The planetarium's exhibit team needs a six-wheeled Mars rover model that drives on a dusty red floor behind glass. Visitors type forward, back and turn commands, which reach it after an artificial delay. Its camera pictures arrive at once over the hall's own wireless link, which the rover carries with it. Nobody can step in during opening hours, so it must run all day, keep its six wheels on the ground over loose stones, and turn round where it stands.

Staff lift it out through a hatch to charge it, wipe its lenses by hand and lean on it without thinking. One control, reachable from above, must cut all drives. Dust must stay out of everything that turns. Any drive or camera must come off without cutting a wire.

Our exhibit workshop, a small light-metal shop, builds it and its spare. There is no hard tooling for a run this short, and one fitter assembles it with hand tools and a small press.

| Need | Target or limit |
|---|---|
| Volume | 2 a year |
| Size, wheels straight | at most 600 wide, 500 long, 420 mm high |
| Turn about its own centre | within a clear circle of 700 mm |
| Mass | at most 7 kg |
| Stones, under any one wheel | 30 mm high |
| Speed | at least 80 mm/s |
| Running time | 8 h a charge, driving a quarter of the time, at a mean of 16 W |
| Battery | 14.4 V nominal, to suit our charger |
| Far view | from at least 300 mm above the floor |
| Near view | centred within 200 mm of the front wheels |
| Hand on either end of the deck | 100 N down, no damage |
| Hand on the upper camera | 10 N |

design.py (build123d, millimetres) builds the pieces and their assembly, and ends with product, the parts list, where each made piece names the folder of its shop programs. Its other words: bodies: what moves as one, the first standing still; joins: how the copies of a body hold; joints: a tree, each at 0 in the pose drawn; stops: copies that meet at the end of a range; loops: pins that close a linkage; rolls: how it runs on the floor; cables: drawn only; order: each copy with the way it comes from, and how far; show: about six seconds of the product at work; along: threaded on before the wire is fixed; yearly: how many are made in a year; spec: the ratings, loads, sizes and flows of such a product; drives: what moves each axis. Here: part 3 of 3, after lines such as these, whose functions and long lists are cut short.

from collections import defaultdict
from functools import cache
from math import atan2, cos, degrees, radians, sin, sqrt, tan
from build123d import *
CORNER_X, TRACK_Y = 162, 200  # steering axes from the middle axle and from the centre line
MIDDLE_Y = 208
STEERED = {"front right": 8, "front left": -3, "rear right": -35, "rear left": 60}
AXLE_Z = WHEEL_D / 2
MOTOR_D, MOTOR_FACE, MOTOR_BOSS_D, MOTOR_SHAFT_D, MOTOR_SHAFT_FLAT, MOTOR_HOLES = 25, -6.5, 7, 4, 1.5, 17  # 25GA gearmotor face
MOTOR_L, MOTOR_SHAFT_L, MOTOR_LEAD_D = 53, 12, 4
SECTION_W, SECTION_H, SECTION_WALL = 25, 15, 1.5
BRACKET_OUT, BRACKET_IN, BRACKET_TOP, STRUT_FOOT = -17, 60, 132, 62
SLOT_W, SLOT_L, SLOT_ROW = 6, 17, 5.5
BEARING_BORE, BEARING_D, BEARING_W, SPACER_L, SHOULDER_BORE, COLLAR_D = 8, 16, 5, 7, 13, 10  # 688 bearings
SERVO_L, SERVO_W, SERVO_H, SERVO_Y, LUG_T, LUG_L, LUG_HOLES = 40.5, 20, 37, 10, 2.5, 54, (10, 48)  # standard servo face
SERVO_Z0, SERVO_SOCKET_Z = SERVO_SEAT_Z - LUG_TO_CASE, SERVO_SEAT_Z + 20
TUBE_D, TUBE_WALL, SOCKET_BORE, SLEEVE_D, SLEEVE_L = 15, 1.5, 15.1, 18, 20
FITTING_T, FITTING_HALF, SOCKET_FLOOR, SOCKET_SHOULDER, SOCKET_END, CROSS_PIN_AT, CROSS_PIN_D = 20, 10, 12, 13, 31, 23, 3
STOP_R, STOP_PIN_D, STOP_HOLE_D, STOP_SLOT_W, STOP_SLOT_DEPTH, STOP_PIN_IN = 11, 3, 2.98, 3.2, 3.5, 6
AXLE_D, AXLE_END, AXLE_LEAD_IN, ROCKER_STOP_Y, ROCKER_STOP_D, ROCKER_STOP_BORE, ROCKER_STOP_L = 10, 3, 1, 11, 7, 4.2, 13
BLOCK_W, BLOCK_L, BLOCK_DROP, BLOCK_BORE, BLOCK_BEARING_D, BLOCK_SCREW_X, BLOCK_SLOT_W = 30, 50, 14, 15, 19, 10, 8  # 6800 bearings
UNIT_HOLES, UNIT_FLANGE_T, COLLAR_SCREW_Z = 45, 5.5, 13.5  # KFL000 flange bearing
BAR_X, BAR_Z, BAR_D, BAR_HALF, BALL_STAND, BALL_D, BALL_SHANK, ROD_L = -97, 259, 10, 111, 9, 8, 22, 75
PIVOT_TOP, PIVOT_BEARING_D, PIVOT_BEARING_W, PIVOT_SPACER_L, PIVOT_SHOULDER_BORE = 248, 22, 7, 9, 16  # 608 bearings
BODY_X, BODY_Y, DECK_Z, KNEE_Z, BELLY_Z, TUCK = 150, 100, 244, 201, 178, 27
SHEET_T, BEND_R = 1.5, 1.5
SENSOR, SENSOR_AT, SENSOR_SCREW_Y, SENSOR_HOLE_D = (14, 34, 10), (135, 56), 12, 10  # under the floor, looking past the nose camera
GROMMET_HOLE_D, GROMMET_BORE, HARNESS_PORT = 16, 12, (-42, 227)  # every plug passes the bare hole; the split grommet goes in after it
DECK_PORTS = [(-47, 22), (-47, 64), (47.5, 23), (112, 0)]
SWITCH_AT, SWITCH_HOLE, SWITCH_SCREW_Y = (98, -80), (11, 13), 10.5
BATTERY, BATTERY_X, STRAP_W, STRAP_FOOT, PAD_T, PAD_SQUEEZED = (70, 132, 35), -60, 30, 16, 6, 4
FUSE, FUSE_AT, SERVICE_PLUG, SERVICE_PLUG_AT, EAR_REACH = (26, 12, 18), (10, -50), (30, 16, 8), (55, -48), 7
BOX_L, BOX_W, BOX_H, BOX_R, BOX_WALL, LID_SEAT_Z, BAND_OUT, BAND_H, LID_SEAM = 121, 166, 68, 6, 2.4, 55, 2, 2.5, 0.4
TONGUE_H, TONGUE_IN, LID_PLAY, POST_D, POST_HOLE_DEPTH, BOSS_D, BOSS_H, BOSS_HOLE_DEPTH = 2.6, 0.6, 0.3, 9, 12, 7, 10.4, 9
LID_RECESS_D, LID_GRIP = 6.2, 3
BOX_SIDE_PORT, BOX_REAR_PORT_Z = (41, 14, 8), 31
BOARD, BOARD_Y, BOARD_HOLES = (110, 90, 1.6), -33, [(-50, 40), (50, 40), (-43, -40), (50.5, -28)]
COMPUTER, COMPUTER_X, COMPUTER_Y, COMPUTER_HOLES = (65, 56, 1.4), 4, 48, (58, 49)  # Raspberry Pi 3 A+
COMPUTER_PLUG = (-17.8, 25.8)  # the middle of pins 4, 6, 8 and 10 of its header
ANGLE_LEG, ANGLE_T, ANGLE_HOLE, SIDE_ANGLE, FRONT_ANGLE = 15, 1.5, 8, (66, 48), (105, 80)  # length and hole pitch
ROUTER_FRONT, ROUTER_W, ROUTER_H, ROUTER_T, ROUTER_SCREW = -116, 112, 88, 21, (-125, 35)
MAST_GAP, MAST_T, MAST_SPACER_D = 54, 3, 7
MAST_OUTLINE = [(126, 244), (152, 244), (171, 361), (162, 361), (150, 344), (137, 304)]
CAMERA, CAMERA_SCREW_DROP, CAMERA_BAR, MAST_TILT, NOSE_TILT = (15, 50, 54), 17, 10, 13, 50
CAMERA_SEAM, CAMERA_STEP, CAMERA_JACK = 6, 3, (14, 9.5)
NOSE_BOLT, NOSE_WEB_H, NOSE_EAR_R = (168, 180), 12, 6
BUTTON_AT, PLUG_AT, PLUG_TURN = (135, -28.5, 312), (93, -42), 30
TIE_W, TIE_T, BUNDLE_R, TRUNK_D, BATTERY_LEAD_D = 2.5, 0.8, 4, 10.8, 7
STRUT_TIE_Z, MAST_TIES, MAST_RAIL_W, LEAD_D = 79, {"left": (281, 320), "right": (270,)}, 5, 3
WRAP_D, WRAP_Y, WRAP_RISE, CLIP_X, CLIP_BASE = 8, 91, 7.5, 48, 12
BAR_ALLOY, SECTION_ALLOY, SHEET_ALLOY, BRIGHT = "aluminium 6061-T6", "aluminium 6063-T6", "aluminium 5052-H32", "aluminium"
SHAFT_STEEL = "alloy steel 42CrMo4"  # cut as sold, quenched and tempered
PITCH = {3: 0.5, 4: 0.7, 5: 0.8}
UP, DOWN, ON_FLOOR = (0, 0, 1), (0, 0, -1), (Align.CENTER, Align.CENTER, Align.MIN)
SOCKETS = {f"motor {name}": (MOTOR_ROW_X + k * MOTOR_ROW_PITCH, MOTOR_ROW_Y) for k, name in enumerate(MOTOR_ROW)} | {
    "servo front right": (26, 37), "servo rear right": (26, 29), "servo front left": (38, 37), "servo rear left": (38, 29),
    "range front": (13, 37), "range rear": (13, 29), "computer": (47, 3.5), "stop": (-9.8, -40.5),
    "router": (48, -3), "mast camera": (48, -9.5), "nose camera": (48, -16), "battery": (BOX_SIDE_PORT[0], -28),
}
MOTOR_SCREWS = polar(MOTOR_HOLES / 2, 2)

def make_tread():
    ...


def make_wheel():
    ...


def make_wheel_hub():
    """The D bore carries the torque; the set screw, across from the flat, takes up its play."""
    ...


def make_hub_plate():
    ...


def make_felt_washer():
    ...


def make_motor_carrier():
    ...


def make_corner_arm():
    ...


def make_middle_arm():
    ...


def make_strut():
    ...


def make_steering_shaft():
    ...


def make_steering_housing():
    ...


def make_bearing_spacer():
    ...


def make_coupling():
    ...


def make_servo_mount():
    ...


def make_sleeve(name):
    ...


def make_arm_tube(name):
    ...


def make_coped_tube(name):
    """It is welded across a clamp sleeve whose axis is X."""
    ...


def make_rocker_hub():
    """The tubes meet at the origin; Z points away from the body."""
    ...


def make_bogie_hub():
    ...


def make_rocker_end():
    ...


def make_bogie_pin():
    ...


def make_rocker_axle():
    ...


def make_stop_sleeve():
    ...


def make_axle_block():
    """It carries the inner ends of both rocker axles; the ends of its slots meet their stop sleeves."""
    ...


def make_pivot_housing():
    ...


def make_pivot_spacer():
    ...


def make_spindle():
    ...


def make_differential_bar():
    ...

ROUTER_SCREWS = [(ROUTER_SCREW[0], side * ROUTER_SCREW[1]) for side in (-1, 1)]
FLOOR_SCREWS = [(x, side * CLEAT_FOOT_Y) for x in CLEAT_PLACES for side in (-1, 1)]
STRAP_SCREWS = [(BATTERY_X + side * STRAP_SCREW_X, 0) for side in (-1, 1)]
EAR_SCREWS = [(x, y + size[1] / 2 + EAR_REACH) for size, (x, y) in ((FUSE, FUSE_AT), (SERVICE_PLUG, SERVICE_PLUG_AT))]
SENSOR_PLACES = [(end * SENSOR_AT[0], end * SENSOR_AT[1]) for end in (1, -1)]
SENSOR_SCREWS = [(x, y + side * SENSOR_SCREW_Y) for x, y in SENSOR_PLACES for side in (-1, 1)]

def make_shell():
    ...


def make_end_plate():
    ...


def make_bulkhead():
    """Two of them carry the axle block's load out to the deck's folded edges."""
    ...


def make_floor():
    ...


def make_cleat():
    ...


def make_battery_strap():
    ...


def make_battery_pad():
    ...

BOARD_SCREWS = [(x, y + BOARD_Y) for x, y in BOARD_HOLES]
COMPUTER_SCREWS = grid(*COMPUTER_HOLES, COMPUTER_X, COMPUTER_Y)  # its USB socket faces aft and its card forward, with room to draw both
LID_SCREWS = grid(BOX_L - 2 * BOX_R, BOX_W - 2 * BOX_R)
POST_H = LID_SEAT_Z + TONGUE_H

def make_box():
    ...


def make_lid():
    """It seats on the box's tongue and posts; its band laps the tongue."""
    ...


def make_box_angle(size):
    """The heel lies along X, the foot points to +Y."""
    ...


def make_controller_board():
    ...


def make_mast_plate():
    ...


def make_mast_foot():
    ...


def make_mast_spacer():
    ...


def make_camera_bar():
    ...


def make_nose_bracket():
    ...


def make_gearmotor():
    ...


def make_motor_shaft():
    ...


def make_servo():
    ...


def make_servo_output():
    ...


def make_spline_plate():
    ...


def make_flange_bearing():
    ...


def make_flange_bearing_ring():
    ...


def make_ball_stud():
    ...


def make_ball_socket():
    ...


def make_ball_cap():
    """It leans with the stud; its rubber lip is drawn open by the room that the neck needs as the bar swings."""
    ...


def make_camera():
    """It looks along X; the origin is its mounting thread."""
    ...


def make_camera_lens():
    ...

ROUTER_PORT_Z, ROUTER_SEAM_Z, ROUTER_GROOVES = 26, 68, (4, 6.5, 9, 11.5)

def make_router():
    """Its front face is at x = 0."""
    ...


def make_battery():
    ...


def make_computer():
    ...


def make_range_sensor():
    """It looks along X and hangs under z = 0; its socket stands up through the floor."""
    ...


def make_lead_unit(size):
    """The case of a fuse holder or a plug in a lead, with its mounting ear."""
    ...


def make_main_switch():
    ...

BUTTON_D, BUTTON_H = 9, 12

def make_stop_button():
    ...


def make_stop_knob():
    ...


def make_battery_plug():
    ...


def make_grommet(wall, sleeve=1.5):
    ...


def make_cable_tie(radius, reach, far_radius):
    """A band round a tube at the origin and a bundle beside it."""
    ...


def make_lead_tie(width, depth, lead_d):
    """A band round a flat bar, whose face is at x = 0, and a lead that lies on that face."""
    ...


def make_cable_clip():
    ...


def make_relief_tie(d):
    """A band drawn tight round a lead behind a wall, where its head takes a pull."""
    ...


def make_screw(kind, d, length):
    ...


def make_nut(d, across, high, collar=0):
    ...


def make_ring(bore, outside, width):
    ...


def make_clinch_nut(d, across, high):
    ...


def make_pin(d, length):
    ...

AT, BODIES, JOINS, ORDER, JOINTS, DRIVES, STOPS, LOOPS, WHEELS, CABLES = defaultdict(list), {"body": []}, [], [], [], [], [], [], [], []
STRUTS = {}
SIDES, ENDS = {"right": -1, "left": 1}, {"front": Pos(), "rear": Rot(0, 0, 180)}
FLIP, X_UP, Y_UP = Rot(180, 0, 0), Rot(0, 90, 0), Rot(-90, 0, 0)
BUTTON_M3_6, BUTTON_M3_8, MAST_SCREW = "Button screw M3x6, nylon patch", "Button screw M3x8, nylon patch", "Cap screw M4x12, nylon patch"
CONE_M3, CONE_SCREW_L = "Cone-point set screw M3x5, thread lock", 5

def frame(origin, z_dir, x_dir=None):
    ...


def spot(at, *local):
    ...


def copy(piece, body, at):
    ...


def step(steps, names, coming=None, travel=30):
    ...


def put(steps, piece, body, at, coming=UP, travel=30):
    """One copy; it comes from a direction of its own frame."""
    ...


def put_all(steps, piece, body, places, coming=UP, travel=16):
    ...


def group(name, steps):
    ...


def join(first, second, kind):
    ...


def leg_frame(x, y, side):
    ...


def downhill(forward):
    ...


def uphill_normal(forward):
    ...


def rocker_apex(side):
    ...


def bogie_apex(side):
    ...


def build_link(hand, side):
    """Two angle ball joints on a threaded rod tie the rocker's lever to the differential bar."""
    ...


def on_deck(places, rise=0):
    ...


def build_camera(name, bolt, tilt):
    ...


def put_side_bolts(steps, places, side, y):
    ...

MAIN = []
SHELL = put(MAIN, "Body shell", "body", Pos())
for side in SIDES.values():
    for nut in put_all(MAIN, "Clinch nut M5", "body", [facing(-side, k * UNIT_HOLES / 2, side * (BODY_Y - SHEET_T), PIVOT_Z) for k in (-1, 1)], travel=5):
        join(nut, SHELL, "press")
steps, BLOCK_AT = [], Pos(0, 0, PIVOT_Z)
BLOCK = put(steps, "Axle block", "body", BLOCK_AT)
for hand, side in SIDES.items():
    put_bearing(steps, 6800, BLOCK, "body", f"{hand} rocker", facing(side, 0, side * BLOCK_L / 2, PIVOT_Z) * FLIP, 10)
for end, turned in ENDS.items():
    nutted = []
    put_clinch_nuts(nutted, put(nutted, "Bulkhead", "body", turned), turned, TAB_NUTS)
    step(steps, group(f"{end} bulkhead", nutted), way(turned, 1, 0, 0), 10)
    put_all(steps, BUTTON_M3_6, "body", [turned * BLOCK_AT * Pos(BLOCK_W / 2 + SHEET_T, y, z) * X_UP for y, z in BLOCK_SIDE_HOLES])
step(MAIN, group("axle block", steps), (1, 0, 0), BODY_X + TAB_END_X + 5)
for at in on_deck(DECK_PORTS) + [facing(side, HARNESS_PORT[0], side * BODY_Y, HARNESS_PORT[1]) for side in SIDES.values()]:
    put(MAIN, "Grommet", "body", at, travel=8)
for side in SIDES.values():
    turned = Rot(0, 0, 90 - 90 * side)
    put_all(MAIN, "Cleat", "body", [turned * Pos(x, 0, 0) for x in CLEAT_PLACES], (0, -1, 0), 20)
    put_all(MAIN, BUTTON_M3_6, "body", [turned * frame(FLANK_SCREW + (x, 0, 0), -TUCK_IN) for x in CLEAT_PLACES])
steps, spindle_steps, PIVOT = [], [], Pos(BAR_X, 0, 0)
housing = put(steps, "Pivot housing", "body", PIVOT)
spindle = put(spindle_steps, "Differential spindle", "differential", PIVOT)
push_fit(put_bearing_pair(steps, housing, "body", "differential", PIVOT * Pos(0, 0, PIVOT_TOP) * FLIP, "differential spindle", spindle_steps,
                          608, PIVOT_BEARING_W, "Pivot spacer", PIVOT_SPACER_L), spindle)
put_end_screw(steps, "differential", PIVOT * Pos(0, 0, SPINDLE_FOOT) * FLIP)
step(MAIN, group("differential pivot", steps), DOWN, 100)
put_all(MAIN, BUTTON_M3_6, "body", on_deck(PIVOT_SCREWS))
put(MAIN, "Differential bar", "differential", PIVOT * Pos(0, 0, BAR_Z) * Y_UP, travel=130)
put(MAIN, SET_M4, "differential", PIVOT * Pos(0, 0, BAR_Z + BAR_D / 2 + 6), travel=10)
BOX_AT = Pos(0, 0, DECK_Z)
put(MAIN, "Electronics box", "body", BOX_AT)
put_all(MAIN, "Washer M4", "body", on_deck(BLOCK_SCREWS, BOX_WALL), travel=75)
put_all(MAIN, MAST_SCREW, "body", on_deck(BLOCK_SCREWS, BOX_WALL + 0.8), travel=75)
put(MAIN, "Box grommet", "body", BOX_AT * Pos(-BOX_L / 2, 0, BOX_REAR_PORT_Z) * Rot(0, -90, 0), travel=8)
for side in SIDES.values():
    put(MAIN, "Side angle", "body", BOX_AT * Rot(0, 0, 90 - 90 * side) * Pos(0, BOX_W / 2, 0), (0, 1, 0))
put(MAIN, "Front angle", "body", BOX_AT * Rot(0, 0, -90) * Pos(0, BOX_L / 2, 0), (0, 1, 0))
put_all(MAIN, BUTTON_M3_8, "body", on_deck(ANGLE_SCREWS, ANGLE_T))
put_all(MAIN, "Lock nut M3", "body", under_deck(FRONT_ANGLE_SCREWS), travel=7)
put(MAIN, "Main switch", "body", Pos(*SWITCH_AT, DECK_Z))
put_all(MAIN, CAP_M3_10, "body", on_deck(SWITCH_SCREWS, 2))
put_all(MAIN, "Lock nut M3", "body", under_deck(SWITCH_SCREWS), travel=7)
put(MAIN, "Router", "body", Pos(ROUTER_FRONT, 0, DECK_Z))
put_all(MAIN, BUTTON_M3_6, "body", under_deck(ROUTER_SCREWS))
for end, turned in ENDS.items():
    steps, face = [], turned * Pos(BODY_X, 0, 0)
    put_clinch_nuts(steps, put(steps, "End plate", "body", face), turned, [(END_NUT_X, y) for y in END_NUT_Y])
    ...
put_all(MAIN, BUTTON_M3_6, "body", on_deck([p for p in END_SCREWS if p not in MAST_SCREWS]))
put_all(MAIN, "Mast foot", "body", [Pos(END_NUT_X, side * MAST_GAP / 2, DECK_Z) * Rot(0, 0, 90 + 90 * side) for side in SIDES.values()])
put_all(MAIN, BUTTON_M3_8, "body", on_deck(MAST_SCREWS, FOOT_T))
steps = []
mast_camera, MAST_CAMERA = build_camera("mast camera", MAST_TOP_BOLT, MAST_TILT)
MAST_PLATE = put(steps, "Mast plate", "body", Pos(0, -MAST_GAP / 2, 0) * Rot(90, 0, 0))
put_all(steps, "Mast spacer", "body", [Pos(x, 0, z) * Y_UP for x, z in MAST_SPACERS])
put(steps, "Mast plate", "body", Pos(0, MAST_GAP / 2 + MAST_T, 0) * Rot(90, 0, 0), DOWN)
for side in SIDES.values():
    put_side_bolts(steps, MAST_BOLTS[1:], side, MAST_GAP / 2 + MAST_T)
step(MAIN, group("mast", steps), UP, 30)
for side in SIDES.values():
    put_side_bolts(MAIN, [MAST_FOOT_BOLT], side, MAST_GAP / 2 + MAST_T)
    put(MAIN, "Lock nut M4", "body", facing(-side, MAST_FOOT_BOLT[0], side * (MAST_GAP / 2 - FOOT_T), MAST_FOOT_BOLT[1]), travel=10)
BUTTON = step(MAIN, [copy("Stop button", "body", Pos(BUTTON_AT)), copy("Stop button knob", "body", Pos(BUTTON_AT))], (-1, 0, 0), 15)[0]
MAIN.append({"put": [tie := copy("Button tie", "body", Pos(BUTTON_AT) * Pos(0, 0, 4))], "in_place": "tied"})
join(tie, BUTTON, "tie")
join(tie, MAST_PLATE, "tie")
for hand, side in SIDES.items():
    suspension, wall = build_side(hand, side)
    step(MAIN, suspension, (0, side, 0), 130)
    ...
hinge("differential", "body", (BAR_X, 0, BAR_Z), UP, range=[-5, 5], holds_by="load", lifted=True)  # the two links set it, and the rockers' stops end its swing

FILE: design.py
for hand, side in SIDES.items():
    step(MAIN, build_link(hand, side), (0, side, 0), 12)

BOARD_Z = DECK_Z + BOSS_H
put(MAIN, "Controller board", "body", Pos(0, BOARD_Y, BOARD_Z), travel=70)
put_all(MAIN, "Tapping screw 2.9x9.5", "body", on_deck(BOARD_SCREWS, BOSS_H + BOARD[2]), travel=65)
COMPUTER_AT = Pos(COMPUTER_X, COMPUTER_Y, BOARD_Z) * Rot(0, 0, 180)
put(MAIN, "Computer", "body", COMPUTER_AT, travel=70)
put_all(MAIN, "Tapping screw 2.2x6.5", "body", on_deck(COMPUTER_SCREWS, BOSS_H + COMPUTER[2]), travel=65)
SIDE_PORT = (BOX_SIDE_PORT[0], -BOX_W / 2, DECK_Z + BOX_SIDE_PORT[1])
MAIN.append({"put": [copy("Battery lead tie", "body", frame(Vector(SIDE_PORT) + (0, BOX_WALL, 0), (0, 1, 0), UP))], "in_place": "tied"})
for side in SIDES.values():
    inside_grommet = (HARNESS_PORT[0], side * (BODY_Y - SHEET_T - 1.5), HARNESS_PORT[1])
    MAIN.append({"put": [copy("Harness tie", "body", frame(inside_grommet, (0, -side, 0), DOWN))], "in_place": "tied"})
put(MAIN, "Box lid", "body", BOX_AT, travel=15)
put_all(MAIN, "Tapping screw 2.9x13", "body", on_deck(LID_SCREWS, POST_H + LID_GRIP), travel=25)
for clip in put_all(MAIN, "Cable clip", "body", on_deck([(k * CLIP_X, WRAP_Y) for k in (-1, 1)])):
    join(clip, SHELL, "glue")  # self-adhesive
PLUG = Pos(*PLUG_AT, DECK_Z) * Rot(0, 0, PLUG_TURN)
join(put(MAIN, "Battery plug", "body", PLUG), SHELL, "rests")

steps, FLOOR_Z = [], BELLY_Z - SHEET_T
put(steps, "Floor plate", "body", Pos(0, 0, FLOOR_Z))
put(steps, "Battery", "body", Pos(BATTERY_X, 0, BELLY_Z))
join(put(steps, "Battery pad", "body", Pos(BATTERY_X, 0, BELLY_Z + BATTERY[2])), "Battery-1", "glue")  # self-adhesive foam
put(steps, "Battery strap", "body", Pos(BATTERY_X, 0, BELLY_Z), travel=45)
put(steps, "Pack fuse", "body", Pos(*FUSE_AT, BELLY_Z))
put(steps, "Service plug", "body", Pos(*SERVICE_PLUG_AT, BELLY_Z))
put_all(steps, BUTTON_M3_8, "body", [Pos(x, y, FLOOR_Z) * FLIP for x, y in STRAP_SCREWS + EAR_SCREWS])
put_all(steps, "Lock nut M3", "body", [Pos(x, y, BELLY_Z + t) for places, t in ((STRAP_SCREWS, SHEET_T), (EAR_SCREWS, 2)) for x, y in places])
put_all(steps, "Range sensor", "body", [turned * Pos(*SENSOR_AT, FLOOR_Z) for turned in ENDS.values()], DOWN)
put_all(steps, BUTTON_M3_6, "body", [Pos(x, y, BELLY_Z) for x, y in SENSOR_SCREWS])
step(MAIN, group("floor", steps), DOWN, 60)
put_all(MAIN, BUTTON_M3_6, "body", [Pos(x, y, FLOOR_Z) * FLIP for x, y in FLOOR_SCREWS])
nose_camera, NOSE_CAMERA = build_camera("nose camera", NOSE_BOLT, NOSE_TILT)
step(MAIN, nose_camera, (1, 0, -0.5), 40)
for side in SIDES.values():
    put_side_bolts(MAIN, [NOSE_BOLT], side, MAST_GAP / 2 + SHEET_T)

# ---- Wiring
def tangents(points):
    return [(points[min(k + 1, len(points) - 1)] - points[max(k - 1, 0)]).normalized() for k in range(len(points))]


def cable(d, finish, route):
    """A route lists (body, point), or only a point on the rover's body."""
    route = [p if isinstance(p[0], str) else ("body", p) for p in (p if isinstance(p, tuple) else tuple(p) for p in route)]
    points = [Vector(p) for _, p in route]
    CABLES.append({"d": d, "finish": finish, "through": [[body, [round(v, 1) for v in p], [round(v, 2) for v in t]] for (body, _), p, t in zip(route, points, tangents(points))]})


def strand(route, radius, angle):
    """One lead of a bundle, laid beside the bundle's middle line."""
    points, across, laid = [Vector(p) for _, p in route], Vector(1, 0.2, 0.1), []
    for (body, _), point, along in zip(route, points, tangents(points)):
        across = (across - along * across.dot(along)).normalized()
        laid.append((body, point + across * radius * cos(radians(angle)) + along.cross(across) * radius * sin(radians(angle))))
    return laid


def on(body, *points, at=Pos()):
    return [(body, spot(at, *p)) for p in points]


def plugged(socket_name, rise=22):
    x, y = SOCKETS[socket_name]
    return on("body", *[(x, y + BOARD_Y, BOARD_Z + BOARD[2] + z) for z in (0, 10, rise)])


def beside_tube(body, apex, forward, along, lean, tied=None):
    """Where a bundle lies on a suspension tube; lean is measured from the top toward the outside."""
    centre = apex + downhill(forward) * along
    radial = uphill_normal(forward) * cos(radians(lean)) + Vector(0, 1 if apex.Y > 0 else -1, 0) * sin(radians(lean))
    if tied:
        MAIN.append({"put": [tie := copy("Cable tie", body, frame(centre, downhill(forward), radial))], "in_place": "tied"})
        join(tie, f"{tied}-{1 + (apex.Y > 0)}", "tie")
    return [(body, centre + radial * (TUBE_D / 2 + BUNDLE_R))]


def down_strut(name, body, leg):
    """A motor's lead is tied to the web between the strut's lower slots, just above its plug."""
    MAIN.append({"put": [tie := copy("Strut tie", body, leg * Pos(0, BRACKET_IN, STRUT_TIE_Z) * Rot(0, 0, 90))], "in_place": "tied"})
    join(tie, STRUTS[name], "tie")
    return on(body, *[(0, BRACKET_IN + MOTOR_LEAD_D / 2, z) for z in (STRUT_TIE_Z + 4, STRUT_TIE_Z - 4, AXLE_Z - 1)], at=leg)


def up_mast(hand):
    """A lead is tied behind the rear rail of a mast plate."""
    side, points = SIDES[hand], []
    for z in MAST_TIES[hand]:
        low, high = (Vector(x, side * (MAST_GAP + MAST_T) / 2, h) for x, h in ((MAST_OUTLINE[0], MAST_OUTLINE[5]) if z < MAST_OUTLINE[5][1] else MAST_OUTLINE[5:3:-1]))
        along = (high - low).normalized()
        at = frame(low + along * (z - low.Z) / along.Z, along, (-along.Z, 0, along.X))
        MAIN.append({"put": [tie := copy("Mast tie", "body", at)], "in_place": "tied"})
        join(tie, f"Mast plate-{1 + (side > 0)}", "tie")
        points.append(spot(at, LEAD_D / 2, 0, 0))
    return points


MIDDLE_LEAD = [(0, 72, 112), (0, 65, 96)]
STEERED_LEAD = {"front": [(18, 92, 140), (27, 117, 124), (26, 122, 101), (18, 103, 88), (8, 80, 93), (1, 66, 93)],  # these loops pay out over the whole steering range
                "rear": [(20, 63, 141), (2, 76, 134), (-22, 80, 123), (-36, 80, 107), (-28, 76, 95), (-13, 71, 96), (-2, 65, 92)]}
for (hand, side), (port_x, port_y) in zip(SIDES.items(), DECK_PORTS):
    rocker, bogie = f"{hand} rocker", f"{hand} bogie"

    def outside(body, *points):
        return on(body, *[(x, side * y, z) for x, y, z in points])

    hole_x, hole_z = HARNESS_PORT
    trunk = on("body", (port_x, port_y, 272), (port_x, port_y, 256), (port_x, port_y, 241), (hole_x, port_y + side * 15, hole_z))
    trunk += outside("body", (hole_x, BODY_Y - 4, hole_z), (hole_x, BODY_Y + 4, hole_z))
    first_tie = beside_tube(rocker, rocker_apex(side), -1, 42, 25, "Rocker rear tube")
    if hand == "right":  # the slack for the rocker's swing: one loop lies over, the other hangs under
        trunk += outside("body", (-54, 123, 233), (-76, 135, 239), (-85, 147, 230)) + outside(rocker, (-70, 146, 218))
        ahead = first_tie + outside(rocker, (-30, 140, 217), (-17, 146, 218), (0, 148, 215), (19, 147, 213))
        turn_back = outside(rocker, (-53, 149, 219), (-39, 139, 220), (-44, 127, 214))
    else:
        trunk += outside("body", (-56, 114, 219), (-80, 118, 210), (-98, 128, 224), (-82, 138, 243)) + outside(rocker, (-55, 143, 245))
        ahead = outside(rocker, (-35, 146, 243), (-2, 151, 233), (20, 147, 216))
        turn_back = outside(rocker, (-37, 139, 240), (-27, 136, 227), (-31, 136, 215)) + first_tie
    for along, tied in ((37, "Rocker front tube"), (95, None), (148, "Rocker front tube")):
        ahead += beside_tube(rocker, rocker_apex(side), 1, along, 65, tied)
    astern = beside_tube(rocker, rocker_apex(side), -1, 57, -10, "Rocker rear tube") + outside(rocker, (-74, 138, 207)) + outside(bogie, (-92, 154, 209), (-109, 161, 196))
    tail = beside_tube(bogie, bogie_apex(side), -1, 40, 45) + beside_tube(bogie, bogie_apex(side), -1, 62, 45, "Bogie rear tube")
    for place, x, carrier, branch, angle in (("front", CORNER_X, rocker, ahead, 0), ("rear", -CORNER_X, bogie, turn_back + astern + tail, 144)):
        name, head, toward = f"{place} {hand}", leg_frame(x, TRACK_Y, side), -side * (1 if x < 0 else -1)
        loop = on(carrier, (toward * 17, 31, 158), (toward * 28, 37, 143), at=head) if x < 0 else on(carrier, (toward * 24, 66, 148), at=head)
        leg = head * Rot(0, 0, STEERED[name])
        cable(MOTOR_LEAD_D, "black rubber", plugged(f"motor {name}") + strand(trunk, 3.4, angle) + strand(branch, 1.9, 0) + loop
              + on(f"{name} steering", *[(toward * u, v, w) for u, v, w in STEERED_LEAD[place]], at=leg) + down_strut(name, f"{name} steering", leg))
        lead = [(toward * 4, 76, 178), (0, 62, 197)] if side > 0 else [(toward * 6, 50, 170), (0, 52, 188)]
        lead += [(0, SERVO_Y + SERVO_L / 2 + out, SERVO_SOCKET_Z) for out in (10, -5)]
        cable(3, "black rubber", plugged(f"servo {name}", 26) + strand(trunk, 3.4, angle + 72) + strand(branch, 1.9, 180) + on(carrier, *lead, at=head))
    for run in (ahead, astern + tail):
        cable(2 * BUNDLE_R, "black rubber", run)  # braided sleeve round the leads
    forward = outside(bogie, (-104, 165, 201), (-96, 176, 195), (-80, 172, 194), (-64, 156, 188)) + beside_tube(bogie, bogie_apex(side), 1, 37, -25, "Bogie front tube") + beside_tube(bogie, bogie_apex(side), 1, 66, -70)
    leg = leg_frame(0, MIDDLE_Y, side)
    cable(MOTOR_LEAD_D, "black rubber", plugged(f"motor middle {hand}") + strand(trunk, 3.4, 288) + strand(turn_back + astern[:-1], 3.4, -90 * side) + forward
          + outside(bogie, (-10, 134, 140)) + on(bogie, *MIDDLE_LEAD, at=leg) + down_strut(f"middle {hand}", bogie, leg))

FRONT_PORT, MAST_PORT = DECK_PORTS[2:]
BATTERY_END = BATTERY_X + BATTERY[0] / 2


def through_deck(port, dx, dy, downward=True):
    points = [(port[0] + dx, port[1] + dy, z) for z in (DECK_Z + 8, DECK_Z - 8)]
    return points if downward else points[::-1]


def down_front(dx, dy):
    return [(FRONT_PORT[0] + dx, FRONT_PORT[1] + dy - 3, DECK_Z + 28), *through_deck(FRONT_PORT, dx, dy)]


def through_box_rear(dy, dz):
    return [(x, dy, DECK_Z + BOX_REAR_PORT_Z + dz) for x in (-50, -62, -76)]


def unit_end(size, at, end, dy=0):
    return (at[0] + end * size[0] / 2, at[1] + dy, BELLY_Z + size[2] / 2)


# The leads from the floor lie in loops, so that it can be lowered 100 before anything is unplugged
cable(3, "red plastic", [(BATTERY_END, FUSE_AT[1], BELLY_Z + FUSE[2] / 2), unit_end(FUSE, FUSE_AT, -1)])
cable(3, "red plastic", [unit_end(FUSE, FUSE_AT, 1), unit_end(SERVICE_PLUG, SERVICE_PLUG_AT, -1, -3.5)])
cable(3, "black plastic", [(BATTERY_END, -30, 192), (0, -28, 191), (20, -30, 188), (30, -42, 183), unit_end(SERVICE_PLUG, SERVICE_PLUG_AT, -1, 3.5)])
cable(3, "red plastic", [unit_end(SERVICE_PLUG, SERVICE_PLUG_AT, 1, -3.5), (90, -52, 183), (116, -44, 186), (128, -24, 192), (112, -8, 197), (88, -14, 201), (76, -32, 204), (86, -50, 207),
                         (104, -44, 211), (110, -25, 216), *through_deck(MAST_PORT, -1, -3, False), (114, -14, 259), (114, -28, 253), spot(PLUG, 11, -3, 4)])
cable(3, "black plastic", [unit_end(SERVICE_PLUG, SERVICE_PLUG_AT, 1, 3.5), (86, -42, 183), (104, -24, 185), (112, 6, 188), (98, 32, 192), (74, 34, 198), (66, 14, 205), (80, 0, 212), (100, 0, 219),
                           *through_deck(MAST_PORT, -3.5, 0, False), (108, -12, 260), (109, -26, 254), spot(PLUG, 11, 3, 4)])
WRAP_END, TERMINAL = (SIDE_PORT[0], SIDE_PORT[1] + 5, SIDE_PORT[2]), plugged("battery")[0][1]
cable(BATTERY_LEAD_D, "#e2c4bc plastic", [spot(PLUG, -11, 0, 4), (74, -62, 252), (62, -92, 253), (56, -116, 241), (44, -127, 236), (39, -108, 250), (SIDE_PORT[0], SIDE_PORT[1] - 6, SIDE_PORT[2]), SIDE_PORT, WRAP_END])
cable(3, "black plastic", [WRAP_END, TERMINAL + (2.5, 0, 0)])
cable(5, "black plastic", [(39, -127, 233), (50, -114, 243), (61, -100, 252)])  # charging tail of the battery lead
cable(9, "black plastic", [(61, -100, 252), (78, -92, 266)])  # its capped socket
# In the box the battery lead's red core runs on to the main switch and back to the terminal, so that the pack is charged with the rover switched off
SWITCH_TAGS = [(SWITCH_AT[0] + side * 3, SWITCH_AT[1], DECK_Z - 14) for side in (-1, 1)]
cable(3, "red plastic", [WRAP_END, (45, -70, 265), (50, -66, 280), (55, -48, 292), (55, 0, 295), (54, 22, 288), (52, 28, 270), *through_deck(FRONT_PORT, 2.3, 3.2),
                         (60, 20, 220), (76, -20, 219), (93, -54, 214), (101, -72, 215), SWITCH_TAGS[1]])
cable(3, "red plastic", [SWITCH_TAGS[0], (89, -74, 216), (78, -56, 213), (64, -16, 216), (53, 10, 222), *through_deck(FRONT_PORT, 1.5, -3.5, False), (52, 12, 268), (51, -2, 290), (43, -28, 299),
                         (30, -56, 295), (27, -71, 280), (32, -75, 266), (38, -69, 259), TERMINAL - (2.5, 0, 0)])
cable(LEAD_D, "black plastic", plugged("stop", 26) + on("body", *down_front(3, 0), (66, 17, 226), (95, 5, 226), *through_deck(MAST_PORT, 2.5, 0, False), (117, -17, 256), (125, -27, 260), *up_mast("right"), (128, -29, 276)))
cable(8, "#e2c4bc plastic", [(128, -29, 276), (129.5, -29, 286), (131.5, -29, 297)])  # the stop lead's wrapped connector
cable(LEAD_D, "black plastic", [(131.5, -29, 297), (134, -29, 302), Vector(BUTTON_AT) - (0, 0, 6)])
FRONT_SENSOR, REAR_SENSOR = ([(x, y, FLOOR_Z + z) for z in (15, 5)] for x, y in SENSOR_PLACES)
cable(LEAD_D, "grey plastic", plugged("range front") + on("body", *down_front(-1, 3), (54, 34, 220), (72, 54, 208), (62, 74, 198), (42, 62, 190), (52, 44, 185), (86, 52, 186), (112, 60, 198), (128, 57, 202), *FRONT_SENSOR))
cable(LEAD_D, "grey plastic", plugged("range rear", 26) + on("body", *down_front(-2, -2.5), (42, 30, 215), (26, 56, 204), (-10, 74, 205), (-60, 78, 204), (-100, 72, 200), (-116, 40, 196), (-118, -5, 196), (-126, -42, 203), *REAR_SENSOR))
cable(4, "grey plastic", plugged("computer") + on("body", (38, -8, 292), (26, 16, 293)) + on("body", *[(*COMPUTER_PLUG, COMPUTER[2] + z) for z in (22, 8.5)], at=COMPUTER_AT))
cable(5, "grey plastic", [*[spot(COMPUTER_AT, COMPUTER[0] / 2 + x, 3.5, COMPUTER[2] + 3.5) for x in (2, 10)], (-51, 44, 272), (-46, 38, 292), (-28, 24, 300), (-24, 7, 289), (-36, 0, 279), *through_box_rear(0, 3),
                          (-96, -12, 275), (ROUTER_FRONT - 8, -16, DECK_Z + ROUTER_PORT_Z)])
cable(LEAD_D, "black plastic", plugged("router") + on("body", (10, -10, 292), (-32, 4, 288), *through_box_rear(3.5, -1), (-94, 22, 272), (-108, 34, 270), (ROUTER_FRONT - 8, 34, DECK_Z + ROUTER_PORT_Z)))
WRAP_Z = DECK_Z + WRAP_RISE
WRAP = [(-79, 60, 253), (-71, 82, 252), *[(x, WRAP_Y, WRAP_Z) for x in (-CLIP_X - 5, -CLIP_X + 5, CLIP_X - 5, CLIP_X + 5)], (78, 84, 250), (102, 62, 249)]
for name, dy, tail in (("mast camera", 0, [(118, 38, 252), (128, 29, 266), *up_mast("left"), (147, 25, 340), (150, 17, 358), (160, 14, 364), spot(MAST_CAMERA, 5, *CAMERA_JACK)]),
                       ("nose camera", -3.5, [(124, 62, 247), (146, 68, 250), (157, 60, 236), (162, 42, 212), (164, 18, 199), spot(NOSE_CAMERA, -6, *CAMERA_JACK), spot(NOSE_CAMERA, 5, *CAMERA_JACK)])):
    cable(LEAD_D, "#d8d4cc plastic", plugged(name) + on("body", (10, -20, 294), (-32, dy - 2, 288), *through_box_rear(dy, -3.5 - dy * 0.7), (-82, 20 + dy, 268), *[Vector(p) + (0, 0, 1.75 + dy) for p in WRAP], *tail))
cable(WRAP_D, "#d8d4cc plastic", WRAP)  # spiral wrap

ORDER.extend(MAIN)

if __name__ == "__main__":
    assembly = Compound(children=[
        *[at * make_shell() for at in AT["Body shell"]],  # Body shell
        *[at * make_end_plate() for at in AT["End plate"]],  # End plate
        *[at * make_bulkhead() for at in AT["Bulkhead"]],  # Bulkhead
        *[at * make_floor() for at in AT["Floor plate"]],  # Floor plate
        *[at * make_cleat() for at in AT["Cleat"]],  # Cleat
        *[at * make_battery_strap() for at in AT["Battery strap"]],  # Battery strap
        *[at * make_battery_pad() for at in AT["Battery pad"]],  # Battery pad
        *[at * make_axle_block() for at in AT["Axle block"]],  # Axle block
        *[at * make_rocker_axle() for at in AT["Rocker axle"]],  # Rocker axle
        *[at * make_stop_sleeve() for at in AT["Stop sleeve"]],  # Stop sleeve
        *[at * make_rocker_hub() for at in AT["Rocker hub"]],  # Rocker hub
        *[at * make_rocker_end() for at in AT["Rocker end"]],  # Rocker end
        *[at * make_bogie_hub() for at in AT["Bogie hub"]],  # Bogie hub
        *[at * make_bogie_pin() for at in AT["Bogie pin"]],  # Bogie pin
        *[at * make_arm_tube("Rocker front tube") for at in AT["Rocker front tube"]],  # Rocker front tube
        *[at * make_arm_tube("Rocker rear tube") for at in AT["Rocker rear tube"]],  # Rocker rear tube
        *[at * make_arm_tube("Bogie front tube") for at in AT["Bogie front tube"]],  # Bogie front tube
        *[at * make_arm_tube("Bogie rear tube") for at in AT["Bogie rear tube"]],  # Bogie rear tube
        *[at * make_coped_tube("Front cross tube") for at in AT["Front cross tube"]],  # Front cross tube
        *[at * make_coped_tube("Middle cross tube") for at in AT["Middle cross tube"]],  # Middle cross tube
        *[at * make_coped_tube("Rear cross tube") for at in AT["Rear cross tube"]],  # Rear cross tube
        *[at * make_coped_tube("Middle post") for at in AT["Middle post"]],  # Middle post
        *[at * make_sleeve("Clamp sleeve") for at in AT["Clamp sleeve"]],  # Clamp sleeve
        *[at * make_sleeve("Housing sleeve") for at in AT["Housing sleeve"]],  # Housing sleeve
        *[at * make_steering_housing() for at in AT["Steering housing"]],  # Steering housing
        *[at * make_bearing_spacer() for at in AT["Bearing spacer"]],  # Bearing spacer
        *[at * make_steering_shaft() for at in AT["Steering shaft"]],  # Steering shaft
        *[at * make_coupling() for at in AT["Steering coupling"]],  # Steering coupling
        *[at * make_servo_mount() for at in AT["Servo mount"]],  # Servo mount
        *[at * make_corner_arm() for at in AT["Corner arm"]],  # Corner arm
        *[at * make_middle_arm() for at in AT["Middle arm"]],  # Middle arm
        *[at * make_strut() for at in AT["Bracket strut"]],  # Bracket strut
        *[at * make_motor_carrier() for at in AT["Motor carrier"]],  # Motor carrier
        *[at * make_felt_washer() for at in AT["Felt washer"]],  # Felt washer
        *[at * make_wheel_hub() for at in AT["Wheel hub"]],  # Wheel hub
        *[at * make_hub_plate() for at in AT["Hub plate"]],  # Hub plate
        *[at * make_wheel() for at in AT["Corner wheel"]],  # Corner wheel
        *[at * make_wheel() for at in AT["Middle wheel"]],  # Middle wheel
        *[at * make_tread() for at in AT["Wheel tread"]],  # Wheel tread
        *[at * make_pivot_housing() for at in AT["Pivot housing"]],  # Pivot housing
        *[at * make_pivot_spacer() for at in AT["Pivot spacer"]],  # Pivot spacer
        *[at * make_spindle() for at in AT["Differential spindle"]],  # Differential spindle
        *[at * make_differential_bar() for at in AT["Differential bar"]],  # Differential bar
        *[at * make_box() for at in AT["Electronics box"]],  # Electronics box
        *[at * make_lid() for at in AT["Box lid"]],  # Box lid
        *[at * make_box_angle(SIDE_ANGLE) for at in AT["Side angle"]],  # Side angle
        *[at * make_box_angle(FRONT_ANGLE) for at in AT["Front angle"]],  # Front angle
        *[at * make_controller_board() for at in AT["Controller board"]],  # Controller board
        *[at * make_mast_plate() for at in AT["Mast plate"]],  # Mast plate
        *[at * make_mast_foot() for at in AT["Mast foot"]],  # Mast foot
        *[at * make_mast_spacer() for at in AT["Mast spacer"]],  # Mast spacer
        *[at * make_camera_bar() for at in AT["Camera bar"]],  # Camera bar
        *[at * make_nose_bracket() for at in AT["Nose bracket"]],  # Nose bracket
        *[at * make_gearmotor() for at in AT["Gearmotor"]],  # Gearmotor
        *[at * make_motor_shaft() for at in AT["Gearmotor shaft"]],  # Gearmotor shaft
        *[at * make_servo() for at in AT["Steering servo"]],  # Steering servo
        *[at * make_servo_output() for at in AT["Servo output"]],  # Servo output
        *[at * make_spline_plate() for at in AT["Spline plate"]],  # Spline plate
        *[at * make_flange_bearing() for at in AT["Flange bearing"]],  # Flange bearing
        *[at * make_flange_bearing_ring() for at in AT["Flange bearing ring"]],  # Flange bearing ring
        *[at * make_ball_socket() for at in AT["Ball joint socket"]],  # Ball joint socket
        *[at * make_ball_stud() for at in AT["Ball joint stud, thread lock"]],  # Ball joint stud, thread lock
        *[at * make_ball_cap() for at in AT["Ball joint cap"]],  # Ball joint cap
        *[at * make_camera() for at in AT["Camera"]],  # Camera
        *[at * make_camera_lens() for at in AT["Camera lens"]],  # Camera lens
        *[at * make_router() for at in AT["Router"]],  # Router
        *[at * make_battery() for at in AT["Battery"]],  # Battery
        *[at * make_computer() for at in AT["Computer"]],  # Computer
        *[at * make_range_sensor() for at in AT["Range sensor"]],  # Range sensor
        *[at * make_main_switch() for at in AT["Main switch"]],  # Main switch
        *[at * make_stop_button() for at in AT["Stop button"]],  # Stop button
        *[at * make_stop_knob() for at in AT["Stop button knob"]],  # Stop button knob
        *[at * make_battery_plug() for at in AT["Battery plug"]],  # Battery plug
        *[at * make_lead_unit(FUSE) for at in AT["Pack fuse"]],  # Pack fuse
        *[at * make_lead_unit(SERVICE_PLUG) for at in AT["Service plug"]],  # Service plug
        *[at * make_cable_clip() for at in AT["Cable clip"]],  # Cable clip
        *[at * make_grommet(SHEET_T) for at in AT["Grommet"]],  # Grommet
        *[at * make_grommet(BOX_WALL, 12) for at in AT["Box grommet"]],  # Box grommet
        *[at * make_cable_tie(TUBE_D / 2, TUBE_D / 2 + BUNDLE_R, BUNDLE_R) for at in AT["Cable tie"]],  # Cable tie
        *[at * make_cable_tie(BUTTON_D / 2, 10.5, 2) for at in AT["Button tie"]],  # Button tie
        *[at * make_lead_tie(2 * SLOT_ROW - SLOT_W, SECTION_WALL, MOTOR_LEAD_D) for at in AT["Strut tie"]],  # Strut tie
        *[at * make_lead_tie(MAST_T, MAST_RAIL_W, LEAD_D) for at in AT["Mast tie"]],  # Mast tie
        *[at * make_relief_tie(TRUNK_D) for at in AT["Harness tie"]],  # Harness tie
        *[at * make_relief_tie(BATTERY_LEAD_D) for at in AT["Battery lead tie"]],  # Battery lead tie
        *[at * make_ring(10.7, BEARING_D, BEARING_W) for at in AT["Bearing 688 outer ring"]],  # Bearing 688 outer ring
        *[at * make_ring(BEARING_BORE, 10.6, BEARING_W) for at in AT["Bearing 688 inner ring"]],  # Bearing 688 inner ring
        *[at * make_ring(12.2, PIVOT_BEARING_D, PIVOT_BEARING_W) for at in AT["Bearing 608 outer ring"]],  # Bearing 608 outer ring
        *[at * make_ring(BEARING_BORE, 12.1, PIVOT_BEARING_W) for at in AT["Bearing 608 inner ring"]],  # Bearing 608 inner ring
        *[at * make_ring(13, BLOCK_BEARING_D, BEARING_W) for at in AT["Bearing 6800 outer ring"]],  # Bearing 6800 outer ring
        *[at * make_ring(AXLE_D, 12.9, BEARING_W) for at in AT["Bearing 6800 inner ring"]],  # Bearing 6800 inner ring
        *[at * make_pin(CROSS_PIN_D, SLEEVE_D) for at in AT["Spring pin"]],  # Spring pin
        *[at * make_pin(STOP_PIN_D, 10) for at in AT["Bogie stop pin"]],  # Bogie stop pin
        *[at * make_screw("ROD", 5, ROD_L) for at in AT["Link rod"]],  # Link rod
        *[at * make_screw("ISO7380", 3, 6) for at in AT["Button screw M3x6, nylon patch"]],  # Button screw M3x6, nylon patch
        *[at * make_screw("ISO7380", 3, 8) for at in AT["Button screw M3x8, nylon patch"]],  # Button screw M3x8, nylon patch
        *[at * make_screw("ISO7380", 5, 8) for at in AT["Button screw M5x8, thread lock"]],  # Button screw M5x8, thread lock
        *[at * make_screw("ISO4762", 3, 10) for at in AT["Cap screw M3x10, nylon patch"]],  # Cap screw M3x10, nylon patch
        *[at * make_screw("ISO4762", 3, 12) for at in AT["Cap screw M3x12, nylon patch"]],  # Cap screw M3x12, nylon patch
        *[at * make_screw("ISO4762", 4, 12) for at in AT["Cap screw M4x12, nylon patch"]],  # Cap screw M4x12, nylon patch
        *[at * make_screw("ISO4762", 4, 16) for at in AT["Cap screw M4x16, nylon patch"]],  # Cap screw M4x16, nylon patch
        *[at * make_screw("ISO4762", 4, 20) for at in AT["Cap screw M4x20, thread lock"]],  # Cap screw M4x20, thread lock
        *[at * make_screw("ISO4762", 5, 12) for at in AT["Cap screw M5x12, nylon patch"]],  # Cap screw M5x12, nylon patch
        *[at * make_screw("ISO10642", 3, 6) for at in AT["Countersunk screw M3x6, thread lock"]],  # Countersunk screw M3x6, thread lock
        *[at * make_screw("ISO10642", 3, 8) for at in AT["Countersunk screw M3x8, thread lock"]],  # Countersunk screw M3x8, thread lock
        *[at * make_screw("ISO4026", 3, 3) for at in AT["Set screw M3x3, thread lock"]],  # Set screw M3x3, thread lock
        *[at * make_screw("ISO4027", 3, CONE_SCREW_L) for at in AT[CONE_M3]],  # Cone-point set screw M3x5, thread lock
        *[at * make_screw("ISO4026", 3, 6) for at in AT["Set screw M3x6, thread lock"]],  # Set screw M3x6, thread lock
        *[at * make_screw("ISO4026", 4, 6) for at in AT["Set screw M4x6, thread lock"]],  # Set screw M4x6, thread lock
        *[at * make_screw("TAPPING", 2.9, 9.5) for at in AT["Tapping screw 2.9x9.5"]],  # Tapping screw 2.9x9.5
        *[at * make_screw("TAPPING", 2.9, 13) for at in AT["Tapping screw 2.9x13"]],  # Tapping screw 2.9x13
        *[at * make_screw("TAPPING", 2.2, 6.5) for at in AT["Tapping screw 2.2x6.5"]],  # Tapping screw 2.2x6.5
        *[at * make_nut(5, 8, 4.7) for at in AT["Nut M5"]],  # Nut M5
        *[at * make_nut(3, 5.5, 2.4, 4) for at in AT["Lock nut M3"]],  # Lock nut M3
        *[at * make_nut(4, 7, 3.2, 5) for at in AT["Lock nut M4"]],  # Lock nut M4
        *[at * make_clinch_nut(3, 6.3, 1.5) for at in AT["Clinch nut M3"]],  # Clinch nut M3
        *[at * make_clinch_nut(5, 8.7, 2) for at in AT["Clinch nut M5"]],  # Clinch nut M5
        *[at * make_ring(3.2, 7, 0.5) for at in AT["Washer M3"]],  # Washer M3
        *[at * make_ring(4.3, 9, 0.8) for at in AT["Washer M4"]],  # Washer M4
        *[at * make_ring(5.3, 10, 1) for at in AT["Washer M5"]],  # Washer M5
    ])


def made(folder, material, finish, **more):
    return {"folder": folder, "material": material, "finish": finish, **more}


def bought(name, finish, material, grams, **more):
    return {"bought": name, "finish": finish, "material": material, "grams": grams, **more}

def stainless(standard):
    return {"bought": standard, "finish": "stainless steel", "material": "stainless steel 304"}


def thread(d, start, end, male=False):
    return {"male": male, "d": d, "pitch": PITCH[d], "from": list(start), "to": list(end)}


GEARMOTOR = "25GA DC gear motor 12 V 280:1 17 rpm 0.5 N m with Hall encoder and JST PH socket, suppressed"
SERVO = "standard metal-gear servo 5 V 1.5 N m 270 degrees with potentiometer and lead socket"
IP_CAMERA = "Wi-Fi IP camera 640 x 480, 5 V 1.2 W"
STOP_BUTTON = "latching stop button, normally closed, 24 V 1 A"
SEALED_BEARING = "ball bearing 688-2RS, 8 x 16 x 5, sealed and greased"
PIVOT_BEARING = "ball bearing 608-2RS, 8 x 22 x 7, sealed and greased"
BALL_JOINT = "angle ball joint M5 with 8 mm ball, 4.5 mm neck and sealing cap"
SPOT_TURN = round(degrees(atan2(CORNER_X, TRACK_Y)))

product = {
    "name": "Six-wheeled rocker-bogie exhibit rover",
    "yearly": 2,
    "pieces": {
        "Body shell": made("body_shell", SHEET_ALLOY, BRIGHT),
        "End plate": made("end_plate", SHEET_ALLOY, BRIGHT),
        "Bulkhead": made("bulkhead", SHEET_ALLOY, BRIGHT),
        "Floor plate": made("floor_plate", SHEET_ALLOY, BRIGHT),
        "Cleat": made("cleat", BAR_ALLOY, BRIGHT),
        "Battery strap": made("battery_strap", SHEET_ALLOY, BRIGHT),
        "Battery pad": made("battery_pad", "foam", "black foam"),
        "Axle block": made("axle_block", BAR_ALLOY, BRIGHT),
        "Rocker axle": made("rocker_axle", SHAFT_STEEL, "steel"),
        "Stop sleeve": made("stop_sleeve", SHAFT_STEEL, "steel"),
        "Rocker hub": made("rocker_hub", BAR_ALLOY, BRIGHT),
        "Rocker end": made("rocker_end", BAR_ALLOY, BRIGHT),
        "Bogie hub": made("bogie_hub", BAR_ALLOY, BRIGHT),
        "Bogie pin": made("bogie_pin", SHAFT_STEEL, "steel"),
        "Rocker front tube": made("rocker_front_tube", SECTION_ALLOY, BRIGHT),
        "Rocker rear tube": made("rocker_rear_tube", SECTION_ALLOY, BRIGHT),
        "Bogie front tube": made("bogie_front_tube", SECTION_ALLOY, BRIGHT),
        "Bogie rear tube": made("bogie_rear_tube", SECTION_ALLOY, BRIGHT),
        "Front cross tube": made("front_cross_tube", SECTION_ALLOY, BRIGHT),
        "Middle cross tube": made("middle_cross_tube", SECTION_ALLOY, BRIGHT),
        "Rear cross tube": made("rear_cross_tube", SECTION_ALLOY, BRIGHT),
        "Middle post": made("middle_post", SECTION_ALLOY, BRIGHT),
        "Clamp sleeve": made("clamp_sleeve", BAR_ALLOY, BRIGHT),
        "Housing sleeve": made("housing_sleeve", BAR_ALLOY, BRIGHT),
        "Steering housing": made("steering_housing", BAR_ALLOY, BRIGHT),
        "Bearing spacer": made("bearing_spacer", BAR_ALLOY, BRIGHT),
        "Pivot spacer": made("pivot_spacer", BAR_ALLOY, BRIGHT),
        "Steering shaft": made("steering_shaft", SHAFT_STEEL, "steel"),
        "Steering coupling": made("steering_coupling", BAR_ALLOY, BRIGHT),
        "Servo mount": made("servo_mount", BAR_ALLOY, BRIGHT),
        "Corner arm": made("corner_arm", SECTION_ALLOY, BRIGHT),
        "Middle arm": made("middle_arm", SECTION_ALLOY, BRIGHT),
        "Bracket strut": made("bracket_strut", SECTION_ALLOY, BRIGHT),
        "Motor carrier": made("motor_carrier", BAR_ALLOY, BRIGHT),
        "Felt washer": made("felt_washer", "felt", "grey felt"),
        "Wheel hub": made("wheel_hub", BAR_ALLOY, BRIGHT),
        "Hub plate": made("hub_plate", SHEET_ALLOY, BRIGHT),
        "Corner wheel": made("wheel", "PETG", "black plastic"),
        "Middle wheel": made("wheel", "PETG", "#e6dcc3 plastic"),
        "Wheel tread": made("wheel_tread", "silicone", "#b5836f rubber"),
        "Pivot housing": made("pivot_housing", BAR_ALLOY, BRIGHT),
        "Differential spindle": made("differential_spindle", SHAFT_STEEL, "zinc steel"),
        "Differential bar": made("differential_bar", SHAFT_STEEL, "zinc steel"),
        "Electronics box": made("electronics_box", "PETG", "#8d9496 plastic"),
        "Box lid": made("box_lid", "PETG", "#8d9496 plastic"),
        "Side angle": made("side_angle", SECTION_ALLOY, BRIGHT),
        "Front angle": made("front_angle", SECTION_ALLOY, BRIGHT),
        "Controller board": made("controller_board", "FR4", "green plastic"),
        "Mast plate": made("mast_plate", SHEET_ALLOY, BRIGHT),
        "Mast foot": made("mast_foot", SECTION_ALLOY, BRIGHT),
        "Mast spacer": made("mast_spacer", BAR_ALLOY, BRIGHT),
        "Camera bar": made("camera_bar", BAR_ALLOY, BRIGHT),
        "Nose bracket": made("nose_bracket", SHEET_ALLOY, BRIGHT),
        "Gearmotor": bought(GEARMOTOR, "black plastic", "steel", 93, threads=[thread(3, (x, y, MOTOR_FACE), (x, y, MOTOR_FACE - 5)) for x, y in MOTOR_SCREWS]),
        "Gearmotor shaft": bought(GEARMOTOR, "steel", "steel", 2),
        "Steering servo": bought(SERVO, "black plastic", "PA6-GF30", 58),
        "Servo output": bought(SERVO, "brass", "brass", 2),
        "Spline plate": bought("servo disc horn, 25-tooth spline", BRIGHT, "aluminium", 3),
        "Flange bearing": bought("KFL000 flange bearing", "zinc", "zinc", 48),
        "Flange bearing ring": bought("KFL000 flange bearing", "steel", "steel", 12, threads=[thread(3, (0, 8.5, COLLAR_SCREW_Z), (0, AXLE_D / 2, COLLAR_SCREW_Z))]),
        "Ball joint socket": bought(BALL_JOINT, "zinc steel", "steel", 10, threads=[thread(5, (BALL_SHANK, 0, 0), (BALL_SHANK - 11, 0, 0))]),
        "Ball joint stud, thread lock": bought(BALL_JOINT, "zinc steel", "steel", 5, threads=[thread(5, (0, 0, -BALL_STAND), (0, 0, -BALL_STAND - 10), True)]),
        "Ball joint cap": bought(BALL_JOINT, "black rubber", "rubber", 0.1),
        "Camera": bought(IP_CAMERA, "#f0e9dc plastic", "ABS", 52, threads=[thread(4, (0, 0, 0), (7, 0, 0))]),
        "Camera lens": bought(IP_CAMERA, "black plastic", "PC", 1),
        "Router": bought("Wi-Fi router 5 V 2 W", "black plastic", "ABS", 140, threads=[thread(3, (x - ROUTER_FRONT, y, 0), (x - ROUTER_FRONT, y, 7)) for x, y in ROUTER_SCREWS]),
        "Battery": bought("lithium-ion battery pack 14.4 V 10.5 Ah, 4S3P 18650, with protection board and thermistor", "blue plastic", "PVC", 650),
        "Computer": bought("Raspberry Pi 3 A+ single-board computer 5 V 2 W", "green plastic", "FR4", 29),
        "Range sensor": bought("time-of-flight range sensor 3.3 V, I2C", "black plastic", "ABS", 6, threads=[thread(3, (0, y, 0), (0, y, -7)) for y in (-SENSOR_SCREW_Y, SENSOR_SCREW_Y)]),
        "Main switch": bought("main switch 24 V 16 A with dust boot", "black plastic", "PA6", 10),
        "Stop button": bought(STOP_BUTTON, "black plastic", "PA6", 3),
        "Stop button knob": bought(STOP_BUTTON, "red plastic", "PA6", 0.3),
        "Battery plug": bought("XT60 plug and socket 30 A", "#c9c05a plastic", "PA6", 7),
        "Pack fuse": bought("in-line holder with mini blade fuse 32 V 15 A", "black plastic", "PA6", 6),
        "Service plug": bought("XT60 plug and screw-down socket 30 A", "#c9c05a plastic", "PA6", 8),
        "Cable clip": bought("self-adhesive cable clip 8", "white plastic", "PA6", 0.5),
        "Grommet": bought("split rubber grommet 12 x 16", "black rubber", "rubber", 0.6),
        "Box grommet": bought("split sleeved rubber grommet 12 x 16", "black rubber", "rubber", 1.5),
        "Cable tie": bought("cable tie 2.5 x 100", "white plastic", "PA6", 0.2, flexible=True),
        "Button tie": bought("cable tie 2.5 x 100, black", "black plastic", "PA6", 0.2, flexible=True),
        "Strut tie": bought("cable tie 2.5 x 100, black", "black plastic", "PA6", 0.2, flexible=True),
        "Mast tie": bought("cable tie 2.5 x 100, black", "black plastic", "PA6", 0.2, flexible=True),
        "Harness tie": bought("cable tie 2.5 x 100", "white plastic", "PA6", 0.2, flexible=True),
        "Battery lead tie": bought("cable tie 2.5 x 100", "white plastic", "PA6", 0.2, flexible=True),
        "Bearing 688 outer ring": bought(SEALED_BEARING, "steel", "bearing steel 100Cr6", 2.6),
        "Bearing 688 inner ring": bought(SEALED_BEARING, "steel", "bearing steel 100Cr6", 1.2),
        "Bearing 608 outer ring": bought(PIVOT_BEARING, "steel", "bearing steel 100Cr6", 8),
        "Bearing 608 inner ring": bought(PIVOT_BEARING, "steel", "bearing steel 100Cr6", 4),
        "Bearing 6800 outer ring": {"bought": "BEARING 6800"},
        "Bearing 6800 inner ring": {"bought": "BEARING 6800"},
        "Spring pin": bought("spring pin ISO 8752 3x18", "blackened steel", "spring steel", 0.6),
        "Bogie stop pin": bought("hardened dowel pin ISO 8734 3x10", "steel", "bearing steel 100Cr6", 0.5),
        "Link rod": stainless("ROD M5x75"),
        "Button screw M3x6, nylon patch": stainless("ISO7380 M3x6"),
        "Button screw M3x8, nylon patch": stainless("ISO7380 M3x8"),
        "Button screw M5x8, thread lock": stainless("ISO7380 M5x8"),
        "Cap screw M3x10, nylon patch": stainless("ISO4762 M3x10"),
        "Cap screw M3x12, nylon patch": stainless("ISO4762 M3x12"),
        "Cap screw M4x12, nylon patch": stainless("ISO4762 M4x12"),
        "Cap screw M4x16, nylon patch": stainless("ISO4762 M4x16"),
        "Cap screw M4x20, thread lock": stainless("ISO4762 M4x20"),
        "Cap screw M5x12, nylon patch": stainless("ISO4762 M5x12"),
        "Countersunk screw M3x6, thread lock": stainless("ISO10642 M3x6"),
        "Countersunk screw M3x8, thread lock": stainless("ISO10642 M3x8"),
        "Set screw M3x3, thread lock": stainless("ISO4026 M3x3"),
        CONE_M3: bought("cone-point set screw ISO 4027 M3x5", "stainless steel", "stainless steel 304", 0.2, threads=[thread(3, (0, 0, 0), (0, 0, 1.1 - CONE_SCREW_L), True)]),
        "Set screw M3x6, thread lock": stainless("ISO4026 M3x6"),
        "Set screw M4x6, thread lock": stainless("ISO4026 M4x6"),
        "Tapping screw 2.9x9.5": stainless("TAPPING 2.9x9.5"),
        "Tapping screw 2.9x13": stainless("TAPPING 2.9x13"),
        "Tapping screw 2.2x6.5": stainless("TAPPING 2.2x6.5"),
        "Nut M5": stainless("ISO4032 M5"),
        "Lock nut M3": stainless("ISO10511 M3"),
        "Lock nut M4": stainless("ISO10511 M4"),
        "Clinch nut M3": {"bought": "CLINCH M3"},
        "Clinch nut M5": {"bought": "CLINCH M5"},
        "Washer M3": stainless("ISO7089 M3"),
        "Washer M4": stainless("ISO7089 M4"),
        "Washer M5": stainless("ISO7089 M5"),
    },
    "bodies": BODIES,
    "joins": JOINS,
    "joints": JOINTS,
    "stops": STOPS,
    "loops": LOOPS,
    "drives": DRIVES,
    "rolls": {"along": [1, 0, 0], "wheels": WHEELS},
    # Supply rails; all run through the controller board:
    #   14.4 V (12 to 16.8), 151 Wh: pack, 15 A fuse at its terminal, service plug, XT60 plug, charging tail, main switch, board terminal, 10 A fuse
    #   14.4 V switched, 8 A with all ten drives at their peak: through the relay, whose coil runs through the stop button and the controller's watchdog output;
    #     an 18 V suppressor (29 V clamped) stands on each side of the relay
    #   5 V servo, 5 A and 6 A peak: step-down converter on the switched rail, to the four steering servos (1.5 A stalled, 3-core leads)
    #   5 V logic, 3 A: step-down converter, to the computer, the router and both cameras; 3.3 V from it for controller and sensors
    # Wheel motors (0.9 A at peak torque): six DRV8870 bridges (45 V, 3.6 A), pulsed to a mean of 12 V at most; one 6-core lead each for the motor and its Hall encoder.
    #   Each bridge limits its motor to 0.4 A, or 0.35 N m, too little to rear the rover against a wall; the controller lifts that to 0.9 A only over a stone, with no wall in range.
    # Range sensors: one I2C bus each. Motor, servo, sensor and camera leads have a keyed plug at both ends.
    # Sockets with unlike pins take unlike plugs: motors PH 6, range sensors PH 4, router and cameras PH 2, computer XH 4, servos XH 3, stop button XH 2.
    # Stop button: 2-core lead to the relay coil, behind a 0.2 A resettable fuse. Computer: USB network lead to the router;
    #   supply and serial line to its header, 5 V to pin 4, ground to 6, the controller's RX to 8 and its TX to 10.
    "cables": CABLES,
    "order": ORDER,
    "show": [
        {"move": {f"{name} steering": -angle for name, angle in STEERED.items()}, "seconds": 1},
        {"move": {"roll": 200}, "seconds": 2},
        {"move": {f"{name} steering": (SPOT_TURN if name in ("front right", "rear left") else -SPOT_TURN) - angle for name, angle in STEERED.items()}, "seconds": 1},
        {"move": {"right rocker": -12, "right bogie": 15, "left bogie": -15}, "seconds": 1},
    ],
    # 8.5 W standing and 30 W more under way: 16 W when it is driven for a quarter of the day, or 128 of the pack's 151 Wh
    "spec": {"grams": 5560, "volts": 14.4, "watts": 16, "run_hours": 8},
}
